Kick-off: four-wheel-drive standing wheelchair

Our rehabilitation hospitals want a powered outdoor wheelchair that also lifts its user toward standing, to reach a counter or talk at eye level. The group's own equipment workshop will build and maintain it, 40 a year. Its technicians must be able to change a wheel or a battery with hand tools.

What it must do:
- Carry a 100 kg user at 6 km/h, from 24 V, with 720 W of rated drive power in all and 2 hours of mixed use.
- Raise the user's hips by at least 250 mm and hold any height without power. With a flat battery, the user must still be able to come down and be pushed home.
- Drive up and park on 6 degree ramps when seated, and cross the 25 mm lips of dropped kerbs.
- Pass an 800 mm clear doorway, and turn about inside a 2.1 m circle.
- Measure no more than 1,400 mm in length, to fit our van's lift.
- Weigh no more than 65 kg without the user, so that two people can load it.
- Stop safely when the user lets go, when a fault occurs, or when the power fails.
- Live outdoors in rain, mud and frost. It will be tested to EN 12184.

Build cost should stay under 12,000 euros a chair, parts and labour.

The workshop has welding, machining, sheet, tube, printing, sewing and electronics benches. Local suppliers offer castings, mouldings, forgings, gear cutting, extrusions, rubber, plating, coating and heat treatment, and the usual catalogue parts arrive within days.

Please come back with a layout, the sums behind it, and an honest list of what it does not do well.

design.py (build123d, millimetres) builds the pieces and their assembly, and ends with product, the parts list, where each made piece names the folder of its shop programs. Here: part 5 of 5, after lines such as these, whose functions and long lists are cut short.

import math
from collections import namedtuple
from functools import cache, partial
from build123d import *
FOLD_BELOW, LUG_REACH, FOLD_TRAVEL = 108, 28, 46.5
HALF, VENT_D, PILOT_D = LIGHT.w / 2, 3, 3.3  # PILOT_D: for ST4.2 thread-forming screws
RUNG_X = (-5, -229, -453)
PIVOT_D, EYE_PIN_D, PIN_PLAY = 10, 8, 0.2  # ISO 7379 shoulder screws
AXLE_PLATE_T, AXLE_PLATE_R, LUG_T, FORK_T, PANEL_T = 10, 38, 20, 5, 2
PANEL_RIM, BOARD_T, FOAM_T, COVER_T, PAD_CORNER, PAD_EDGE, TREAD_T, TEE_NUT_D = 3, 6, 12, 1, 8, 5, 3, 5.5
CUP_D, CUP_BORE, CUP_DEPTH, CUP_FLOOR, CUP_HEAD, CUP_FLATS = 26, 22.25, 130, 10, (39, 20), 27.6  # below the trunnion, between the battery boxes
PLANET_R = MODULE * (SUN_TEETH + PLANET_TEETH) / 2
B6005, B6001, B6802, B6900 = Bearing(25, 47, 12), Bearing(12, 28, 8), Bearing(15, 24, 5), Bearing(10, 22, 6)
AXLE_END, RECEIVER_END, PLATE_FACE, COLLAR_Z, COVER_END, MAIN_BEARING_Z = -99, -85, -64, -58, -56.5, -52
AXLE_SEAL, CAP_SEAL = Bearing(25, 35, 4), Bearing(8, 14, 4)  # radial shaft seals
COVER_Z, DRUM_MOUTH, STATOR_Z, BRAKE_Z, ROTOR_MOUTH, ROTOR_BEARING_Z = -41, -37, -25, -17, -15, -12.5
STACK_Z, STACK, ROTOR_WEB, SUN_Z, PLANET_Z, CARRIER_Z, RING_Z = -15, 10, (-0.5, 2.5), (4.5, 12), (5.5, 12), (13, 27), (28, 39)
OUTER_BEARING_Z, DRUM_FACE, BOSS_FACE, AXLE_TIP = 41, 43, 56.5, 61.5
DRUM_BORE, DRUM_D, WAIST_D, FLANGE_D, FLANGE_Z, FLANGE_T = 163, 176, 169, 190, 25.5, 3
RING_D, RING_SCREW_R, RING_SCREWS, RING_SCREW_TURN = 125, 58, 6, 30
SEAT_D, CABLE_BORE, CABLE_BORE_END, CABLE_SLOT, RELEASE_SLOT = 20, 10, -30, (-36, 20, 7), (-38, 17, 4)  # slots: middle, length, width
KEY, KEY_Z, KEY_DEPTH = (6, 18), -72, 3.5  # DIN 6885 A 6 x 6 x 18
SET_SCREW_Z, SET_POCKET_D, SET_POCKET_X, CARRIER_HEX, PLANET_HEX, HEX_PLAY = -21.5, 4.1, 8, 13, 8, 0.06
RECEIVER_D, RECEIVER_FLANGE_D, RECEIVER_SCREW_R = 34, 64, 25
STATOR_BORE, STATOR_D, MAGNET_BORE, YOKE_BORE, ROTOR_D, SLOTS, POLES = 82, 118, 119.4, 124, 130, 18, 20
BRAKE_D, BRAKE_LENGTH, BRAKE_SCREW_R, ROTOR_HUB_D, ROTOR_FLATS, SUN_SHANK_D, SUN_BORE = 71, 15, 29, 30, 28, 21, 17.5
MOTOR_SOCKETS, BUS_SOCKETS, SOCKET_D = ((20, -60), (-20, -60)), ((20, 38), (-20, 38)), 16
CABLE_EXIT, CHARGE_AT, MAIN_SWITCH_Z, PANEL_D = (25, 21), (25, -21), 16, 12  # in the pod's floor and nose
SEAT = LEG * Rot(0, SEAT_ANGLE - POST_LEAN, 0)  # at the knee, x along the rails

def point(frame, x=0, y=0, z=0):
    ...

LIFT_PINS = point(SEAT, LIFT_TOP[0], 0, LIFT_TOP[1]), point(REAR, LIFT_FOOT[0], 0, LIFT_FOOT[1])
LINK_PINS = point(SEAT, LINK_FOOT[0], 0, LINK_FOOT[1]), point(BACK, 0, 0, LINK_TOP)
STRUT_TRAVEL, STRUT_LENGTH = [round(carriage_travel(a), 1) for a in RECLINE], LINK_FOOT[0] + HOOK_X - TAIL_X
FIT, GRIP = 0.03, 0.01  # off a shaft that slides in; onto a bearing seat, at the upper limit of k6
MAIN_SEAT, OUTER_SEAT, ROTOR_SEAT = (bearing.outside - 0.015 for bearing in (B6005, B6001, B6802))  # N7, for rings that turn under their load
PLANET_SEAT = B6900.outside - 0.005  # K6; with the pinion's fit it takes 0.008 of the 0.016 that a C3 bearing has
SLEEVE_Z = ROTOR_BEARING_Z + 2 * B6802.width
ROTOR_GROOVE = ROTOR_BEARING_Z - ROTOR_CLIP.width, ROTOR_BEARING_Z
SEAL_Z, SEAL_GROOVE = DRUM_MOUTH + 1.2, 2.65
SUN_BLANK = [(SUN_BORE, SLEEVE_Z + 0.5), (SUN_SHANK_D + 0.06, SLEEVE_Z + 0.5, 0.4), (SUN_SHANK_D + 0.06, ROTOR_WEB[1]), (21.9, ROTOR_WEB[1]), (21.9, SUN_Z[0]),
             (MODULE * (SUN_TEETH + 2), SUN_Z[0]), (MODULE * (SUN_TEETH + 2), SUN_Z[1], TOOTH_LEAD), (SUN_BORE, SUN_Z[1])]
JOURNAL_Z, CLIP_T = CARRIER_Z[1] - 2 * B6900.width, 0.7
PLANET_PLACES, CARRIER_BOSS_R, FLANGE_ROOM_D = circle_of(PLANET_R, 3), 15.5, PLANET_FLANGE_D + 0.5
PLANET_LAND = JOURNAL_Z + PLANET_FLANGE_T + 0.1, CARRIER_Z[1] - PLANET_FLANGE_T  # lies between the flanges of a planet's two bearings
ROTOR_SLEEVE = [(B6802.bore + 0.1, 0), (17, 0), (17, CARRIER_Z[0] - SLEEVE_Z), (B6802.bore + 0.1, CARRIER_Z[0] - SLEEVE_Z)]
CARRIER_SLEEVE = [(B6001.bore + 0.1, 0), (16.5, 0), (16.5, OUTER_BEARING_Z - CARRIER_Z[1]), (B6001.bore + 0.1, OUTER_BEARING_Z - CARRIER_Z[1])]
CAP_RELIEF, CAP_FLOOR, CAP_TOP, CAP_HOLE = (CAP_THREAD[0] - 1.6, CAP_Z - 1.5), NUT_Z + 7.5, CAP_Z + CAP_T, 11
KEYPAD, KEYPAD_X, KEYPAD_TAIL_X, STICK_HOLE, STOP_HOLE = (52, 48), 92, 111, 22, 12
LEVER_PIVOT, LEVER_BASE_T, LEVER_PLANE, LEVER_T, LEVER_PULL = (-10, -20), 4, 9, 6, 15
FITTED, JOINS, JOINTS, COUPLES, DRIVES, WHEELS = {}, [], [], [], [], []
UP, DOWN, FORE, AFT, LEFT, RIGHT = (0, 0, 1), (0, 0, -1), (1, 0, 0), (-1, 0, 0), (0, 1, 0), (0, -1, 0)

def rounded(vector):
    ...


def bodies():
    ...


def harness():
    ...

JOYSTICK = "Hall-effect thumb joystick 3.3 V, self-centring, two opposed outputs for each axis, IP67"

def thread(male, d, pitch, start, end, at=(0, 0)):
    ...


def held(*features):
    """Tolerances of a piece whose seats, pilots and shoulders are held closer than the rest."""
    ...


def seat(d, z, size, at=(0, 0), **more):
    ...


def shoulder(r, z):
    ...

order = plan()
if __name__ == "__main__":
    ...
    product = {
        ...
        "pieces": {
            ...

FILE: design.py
            "Thigh buckle": {"bought": "three-way buckle with adjusters, for 38 and 25 mm webbing", "finish": "#45b0aa plastic", "material": "acetal (POM)", "grams": 25},
            "Battery pack": {"bought": "lithium-ion battery pack 25.2 V 10 Ah, 50 A peak, with protection board and thermistor", "finish": "#2858a8 plastic", "material": "PVC", "grams": 1450},
            "Battery strap": {"bought": "hook-and-loop cinch strap 25 x 650", "finish": "#1560c0 fabric", "material": "fabric", "grams": 20},
            "Contactor": {"bought": "contactor relay 24 V 50 A with flyback diode", "finish": "black plastic", "material": "PA6-GF30", "grams": 35},
            "Fuse holder": {"bought": "two-way fuse holder with blade fuses 32 V, 40 A and 3 A", "finish": "black plastic", "material": "PA6-GF30", "grams": 18},
            "Motor socket": {"bought": "keyed panel socket M16, 3 x 25 A + 8 signal pins, IP67", "finish": "nickel", "material": "brass", "grams": 14, "threads": [thread(True, SOCKET_D, 1, 0, -9), thread(True, SOCKET_D, 1, 9, 2.5)]},
            "Motor plug": {"bought": "keyed cable plug M16, 3 x 25 A + 8 signal pins, IP67", "finish": "black plastic", "material": "PA6", "grams": 18, "threads": [thread(False, SOCKET_D, 1, 3, 9)]},
            "Bus socket": {"bought": "keyed panel socket M16, 10 pins, 3 A, IP67", "finish": "nickel", "material": "brass", "grams": 14, "threads": [thread(True, SOCKET_D, 1, 0, -9), thread(True, SOCKET_D, 1, 9, 2.5)]},
            "Bus plug": {"bought": "keyed cable plug M16, 10 pins, 3 A, IP67", "finish": "black plastic", "material": "PA6", "grams": 18, "threads": [thread(False, SOCKET_D, 1, 3, 9)]},
            "Socket nut": {"bought": "panel nut M16 x 1", "finish": "nickel", "material": "brass", "grams": 2.8, "threads": [thread(False, 16, 1, 0, 3)]},
            "Charge socket nut": {"bought": "panel nut M12 x 1", "finish": "nickel", "material": "brass", "grams": 1.2, "threads": [thread(False, 12, 1, 0, 2.5)]},
            "Joystick nut": {"bought": "panel nut M22 x 1", "finish": "nickel", "material": "brass", "grams": 5.2, "threads": [thread(False, 22, 1, 0, 3)]},
            "Stop button nut": {"bought": "panel nut M12 x 0.75", "finish": "nickel", "material": "brass", "grams": 1.2, "threads": [thread(False, 12, 0.75, 0, 2.5)]},
            "Gland nut": {"bought": "panel nut M12 x 1.5", "finish": "nickel", "material": "brass", "grams": 2.1, "threads": [thread(False, 12, 1.5, 0, 3)]},
            "Main switch": {"bought": "latching push switch 12 mm, 30 V 3 A, IP67", "finish": "black plastic", "material": "PA6", "grams": 6, "threads": [thread(True, PANEL_D, 0.75, 0, -9)]},
            "Charge socket": {"bought": "keyed panel socket M12, 3 pins, 4 A, IP67", "finish": "nickel", "material": "brass", "grams": 9, "threads": [thread(True, PANEL_D, 1, 0, -9), thread(True, PANEL_D, 1, 8, 2)]},
            "Charge cap": {"bought": "screw cap M12 x 1", "finish": "black plastic", "material": "PA6", "grams": 1, "threads": [thread(False, PANEL_D, 1, 2.5, 8)]},
            "Main switch nut": {"bought": "panel nut M12 x 0.75", "finish": "nickel", "material": "brass", "grams": 1.2, "threads": [thread(False, 12, 0.75, 0, 2.5)]},
            "Vent membrane": {"bought": "vent membrane 12 on a self-adhesive PET ring, IP67", "finish": "white plastic", "material": "PET", "grams": 0.05},
            "Keypad": {"bought": "membrane keypad, 4 keys and 5 LEDs, with a 10-way flat tail", "finish": "#80858a plastic", "material": "PET", "grams": 4},
            "Joystick base": {"bought": JOYSTICK, "finish": "black plastic", "material": "PA6", "grams": 16, "threads": [thread(True, STICK_HOLE, 1, 0, -12)]},
            "Joystick knob": {"bought": JOYSTICK, "finish": "dark grey plastic", "material": "PA6", "grams": 3},
            "Stop button": {"bought": "latching stop button 12 mm, normally closed, 30 V 3 A, IP67", "finish": "#c0281e plastic", "material": "PA6", "grams": 8, "threads": [thread(True, STOP_HOLE, 0.75, 0, -9)]},
            "Star knob": {"bought": "star knob DIN 6336, M6 x 28", "finish": "black plastic", "material": "steel", "grams": 16, "threads": [thread(True, 6, 1, 0, -28)]},
            "Deck grommet": {"bought": "grommet 10.5 x 13 x 3", "finish": "black rubber", "material": "rubber", "grams": 1},
            "Tee nut": {"bought": "drive-in tee nut M4, ribbed barrel", "finish": "zinc steel", "material": "steel", "grams": 2, "threads": [thread(False, 4, 0.7, 1, 0.5 - BOARD_T)]},
            "Axle cable bush": {"bought": "cable bush 10 x 8 with two holes, 6 and 3", "finish": "black rubber", "material": "rubber", "grams": 1},
            "Brake lead bush": {"bought": "cable bush 2.5 x 6 x 8", "finish": "black rubber", "material": "rubber", "grams": 0.5},
            "Cable potting": {"bought": "neutral-cure silicone sealant, 1 ml", "finish": "black rubber", "material": "silicone", "grams": 1},
            "Cable gland": {"bought": "GLAND M12"},
            "Bar washer": {"bought": "ISO7089 M4"},
            "Cable clip": {"bought": "P-clip for 6 mm cable", "finish": "white plastic", "material": "PA6", "grams": 1},
            "Frame plug": {"bought": "tube plug 20 x 20", "finish": "white plastic", "material": "LDPE", "grams": 2},
            "Rail plug": {"bought": "tube plug 20 x 20 for a 4 mm wall", "finish": "white plastic", "material": "LDPE", "grams": 2},
            "Spine plug": {"bought": "tube plug 30 x 30 with cable hole", "finish": "white plastic", "material": "LDPE", "grams": 5},
            "Arm plug": {"bought": "tube plug 25 x 30 for a 6 mm wall", "finish": "white plastic", "material": "LDPE", "grams": 3},
            "Bar plug": {"bought": "round rubber tube plug 20", "finish": "black rubber", "material": "rubber", "grams": 3},
            "Board spacer 6": {"bought": "hexagon spacer M3 x 6, male-female", "finish": "nickel", "material": "brass", "grams": 1.4, "threads": [thread(True, 3, 0.5, 0, -5), thread(False, 3, 0.5, 6, 1)]},
            "Board spacer 25": {"bought": "hexagon spacer M3 x 25, male-female", "finish": "nickel", "material": "brass", "grams": 4.6, "threads": [thread(True, 3, 0.5, 0, -5), thread(False, 3, 0.5, 25, 20)]},
            "Tapping screw 4.2x9.5": {"bought": "TAPPING 4.2x9.5"},
            "Shoulder screw 10x35": {"bought": "shoulder screw ISO 7379 10 x 35", "finish": "stainless steel", "material": "steel", "grams": 36, "threads": [thread(True, 8, 1.25, -35, -48)]},
            "Lock nut M8": {"bought": "ISO7040 M8"},
            "Shoulder screw 10x45": {"bought": "shoulder screw ISO 7379 10 x 45", "finish": "stainless steel", "material": "steel", "grams": 42, "threads": [thread(True, 8, 1.25, -45, -58)]},
            "Shoulder screw 8x40": {"bought": "shoulder screw ISO 7379 8 x 40", "finish": "stainless steel", "material": "steel", "grams": 23, "threads": [thread(True, 6, 1, -40, -51)]},
            "Shoulder screw 8x30": {"bought": "shoulder screw ISO 7379 8 x 30", "finish": "stainless steel", "material": "steel", "grams": 19, "threads": [thread(True, 6, 1, -30, -41)]},
            "Lock nut M6": {"bought": "ISO7040 M6"},
            "Shoulder screw 8x60": {"bought": "shoulder screw ISO 7379 8 x 60", "finish": "stainless steel", "material": "steel", "grams": 31, "threads": [thread(True, 6, 1, -60, -71)]},
            "Shoulder screw 8x65": {"bought": "shoulder screw ISO 7379 8 x 65", "finish": "stainless steel", "material": "steel", "grams": 33, "threads": [thread(True, 6, 1, -65, -76)]},
            "Button screw M5x30": {"bought": "ISO7380 M5x30"},
            "Tapping screw 2.9x9.5": {"bought": "TAPPING 2.9x9.5"},
            "Tapping screw 2.9x13": {"bought": "TAPPING 2.9x13"},
            "Tapping screw 4.2x25": {"bought": "TAPPING 4.2x25"},
            "Cap screw M6x25": {"bought": "ISO4762 M6x25"},
            "Tapping screw 4.2x13": {"bought": "TAPPING 4.2x13"},
            "Button screw M4x8 with thread lock": {"bought": "ISO7380 M4x8"},
            "Button screw M6x35": {"bought": "ISO7380 M6x35"},
            "Cap screw M3x12": {"bought": "ISO4762 M3x12"},
            "Button screw M3x6": {"bought": "ISO7380 M3x6"},
            "Set screw M4x8": {"bought": "ISO4026 M4x8"},
            "Countersunk screw M4x12": {"bought": "ISO10642 M4x12"},
            "Button screw M5x12": {"bought": "ISO7380 M5x12"},
            "Cap screw M6x16": {"bought": "ISO4762 M6x16"},
            "Tapping screw 4.2x19": {"bought": "TAPPING 4.2x19"},
            "Cap screw M5x12": {"bought": "ISO4762 M5x12", "finish": "blackened steel"},
            "Cap screw M3x16": {"bought": "ISO4762 M3x16"},
            "Cap screw M8x50": {"bought": "ISO4762 M8x50"},
        },
        "bodies": bodies(),
        "joins": JOINS,
        "joints": JOINTS,
        "loops": [{"between": ["lift spring rod", "chair"], "at": rounded(LIFT_PINS[0]), "axis": list(LEFT)},
                  {"between": ["back link", "back"], "at": rounded(LINK_PINS[1]), "axis": list(LEFT)}],
        "stops": [{"joint": "fold", "at": -FOLD_TRAVEL, "between": ["Lift spring rod-1", "Lift buffer-1"]},
                  {"joint": "fold", "at": 0, "between": ["Lift spring tube-1", "Lift spring rod-1"]},
                  {"joint": "carriage", "at": STRUT_TRAVEL[0], "between": ["Glide bush-1", "Tail eye-1"]},
                  {"joint": "carriage", "at": STRUT_TRAVEL[1], "between": ["Back strut tube-1", "Back strut rod-1"]}],
        "couples": COUPLES,
        "drives": DRIVES,
        "rolls": {"along": list(FORE), "wheels": WHEELS},
        "tools": [{"on": "Seat cover-2", "at": rounded(point(SEAT, RUNG_X[1] - 60, 0, HALF + PANEL_T + BOARD_T + FOAM_T)), "payload_kg": 100}],
        "carries": [{"on": [f"Seat cover-{k}" for k in (1, 2, 3, 4)], "newtons": 1000}],
        # Rails; the two battery boxes are alike, and each drives the wheels on its side
        #   24 V, 40 A peak, in each box: pack 25.2 V 10 Ah -> fuse 40 A -> contactor (4 mm2 in PTFE) -> each driver board by its own pair of 2.5 mm2.
        #   PACK A and B, 3 A: each pack -> fuse 3 A -> bus -> control board, where diodes join the two and share the charger's 2 A between them.
        #     The charger stops at 4.1 V a cell, which leaves room for the braking energy of a descent of 120 m.
        #   ON, 24 V 0.3 A: main switch -> control board, tail lamp, and through 47 ohms each driver's capacitors, which charge before the contactors close.
        #   RUN, 24 V 1.4 A: ON -> stop button -> a transistor that the controller holds -> both contactor coils and all four brake coils. The stop button,
        #     the main switch, the charger's third pin, a brake lever or a fault in any board or pack ends it for both sides at once, whatever the motors feed back.
        #   12 V and 3.3 V, 0.1 A: made on each board, for gate drivers, controller and Hall sensors.
        # Each hub: its own driver board -> motor socket -> hub cable through the axle -> Hall board. The cable has three phases (1.5 mm2; 9 A rated,
        #   20 A peak), three Hall signals with 3.3 V and 0 V, and the pair for the brake (RUN, 0.3 A, and the driver's brake output).
        #   A strap in the front hubs' plugs, and one in the link cable's left plug, tell each driver which wheel it has.
        # Bus (PACK A, PACK B, 0 V, ON, RUN, CAN high and low, SEATED, PARKED): hand control -> coiled cable -> right box -> link cable -> left box -> loom.
        # The loom: tail lamp; the seat switch, without whose signal the speed is held to 1.5 km/h; the brake levers' switches, in series.
        # Joystick, keypad, stop button, main switch and charge socket plug into the control board. A cable of several cores is drawn as one
        "cables": harness(),
        # A hub's cable is threaded through its axle and soldered before the stator goes on
        "order": order,
        "show": [{"move": {"joystick.lean": 15, "roll": 700}, "seconds": 2},
                 {"move": {"joystick.lean": 0, "lift lever": -LEVER_PULL, "back lever": LEVER_PULL}, "seconds": 0.4},
                 {"move": {"fold": -FOLD_TRAVEL, "carriage": STRUT_TRAVEL[1]}, "seconds": 1.8},
                 {"move": {"fold": 0, "carriage": 0}, "seconds": 1.8},
                 {"move": {"lift lever": 0, "back lever": 0}, "seconds": 0.3}],
        "tolerances": {"Hub axle": held(*[seat(bearing.bore, z + 2, "js6") for bearing, z in ((B6005, MAIN_BEARING_Z), (B6802, ROTOR_BEARING_Z), (B6001, OUTER_BEARING_Z))],
                                        *[seat(-SEAT_D + FIT, z, "h7") for z in (KEY_Z, SET_SCREW_Z)], shoulder(8, ROTOR_BEARING_Z)),
                       "Axle receiver": held(seat(-SEAT_D, KEY_Z, "H7"), seat(RECEIVER_D, KEY_Z, "h8")),
                       "Hub side cover": held(seat(MAIN_SEAT, MAIN_BEARING_Z + 2, "JS7"), seat(DRUM_BORE - 0.06, DRUM_MOUTH + 0.6, "h7"), seat(DRUM_BORE - 3.2, SEAL_Z + 1, "h9"),
                                              seat(AXLE_SEAL.outside, COVER_END + 2, "H8")),
                       "Hub drum": held(seat(OUTER_SEAT, OUTER_BEARING_Z + 2, "JS7"), seat(DRUM_BORE, DRUM_MOUTH + 3, "H7"), seat(RING_D, RING_Z[1] - 0.5, "H7"), shoulder(13, OUTER_BEARING_Z)),
                       "Hub cap": held(seat(CAP_SEAL.outside, CAP_TOP - 2, "H8")),
                       "Ring gear": held(seat(RING_D - 0.05, RING_Z[1] - 1, "js6")),
                       "Stator carrier": held(seat(-SEAT_D, SET_SCREW_Z, "H7"), seat(STATOR_BORE - 0.05, STACK_Z + 2, "h7")),
                       "Rotor hub": held(seat(ROTOR_SEAT, ROTOR_BEARING_Z + 2, "JS7"), seat(SUN_SHANK_D, ROTOR_WEB[0], "JS7"), seat(YOKE_BORE - 0.05, ROTOR_WEB[0] + 1.5, "h7"),
                                         shoulder(11.2, SLEEVE_Z), shoulder(12.2, ROTOR_GROOVE[0])),
                       "Sun gear": held(seat(SUN_BLANK[2][0], ROTOR_WEB[0], "js6")),
                       "Planet pinion": held(seat(B6900.bore + GRIP, JOURNAL_Z + 2, "h6")),
                       "Planet carrier": held(*[seat(PLANET_SEAT, JOURNAL_Z + 4, "JS7", at, position=0.04) for at in PLANET_PLACES], shoulder(20, CARRIER_Z[0]),
                                              *[shoulder(PLANET_R + 12, z) for z in PLANET_LAND]),
                       "Rotor sleeve": held(shoulder(8, ROTOR_SLEEVE[-1][1])),
                       "Carrier sleeve": held(shoulder(7, CARRIER_SLEEVE[-1][1])),
                       "Spring cup": held({"at": [PIVOT_D / 2, CUP_FLATS / 2 + 2, 0], "size": "h9"})},
        "spec": {"grams": 53000,
                 "volts": 24, "watts": 720, "run_hours": 2, "use": "vehicle, outdoor"},
    }
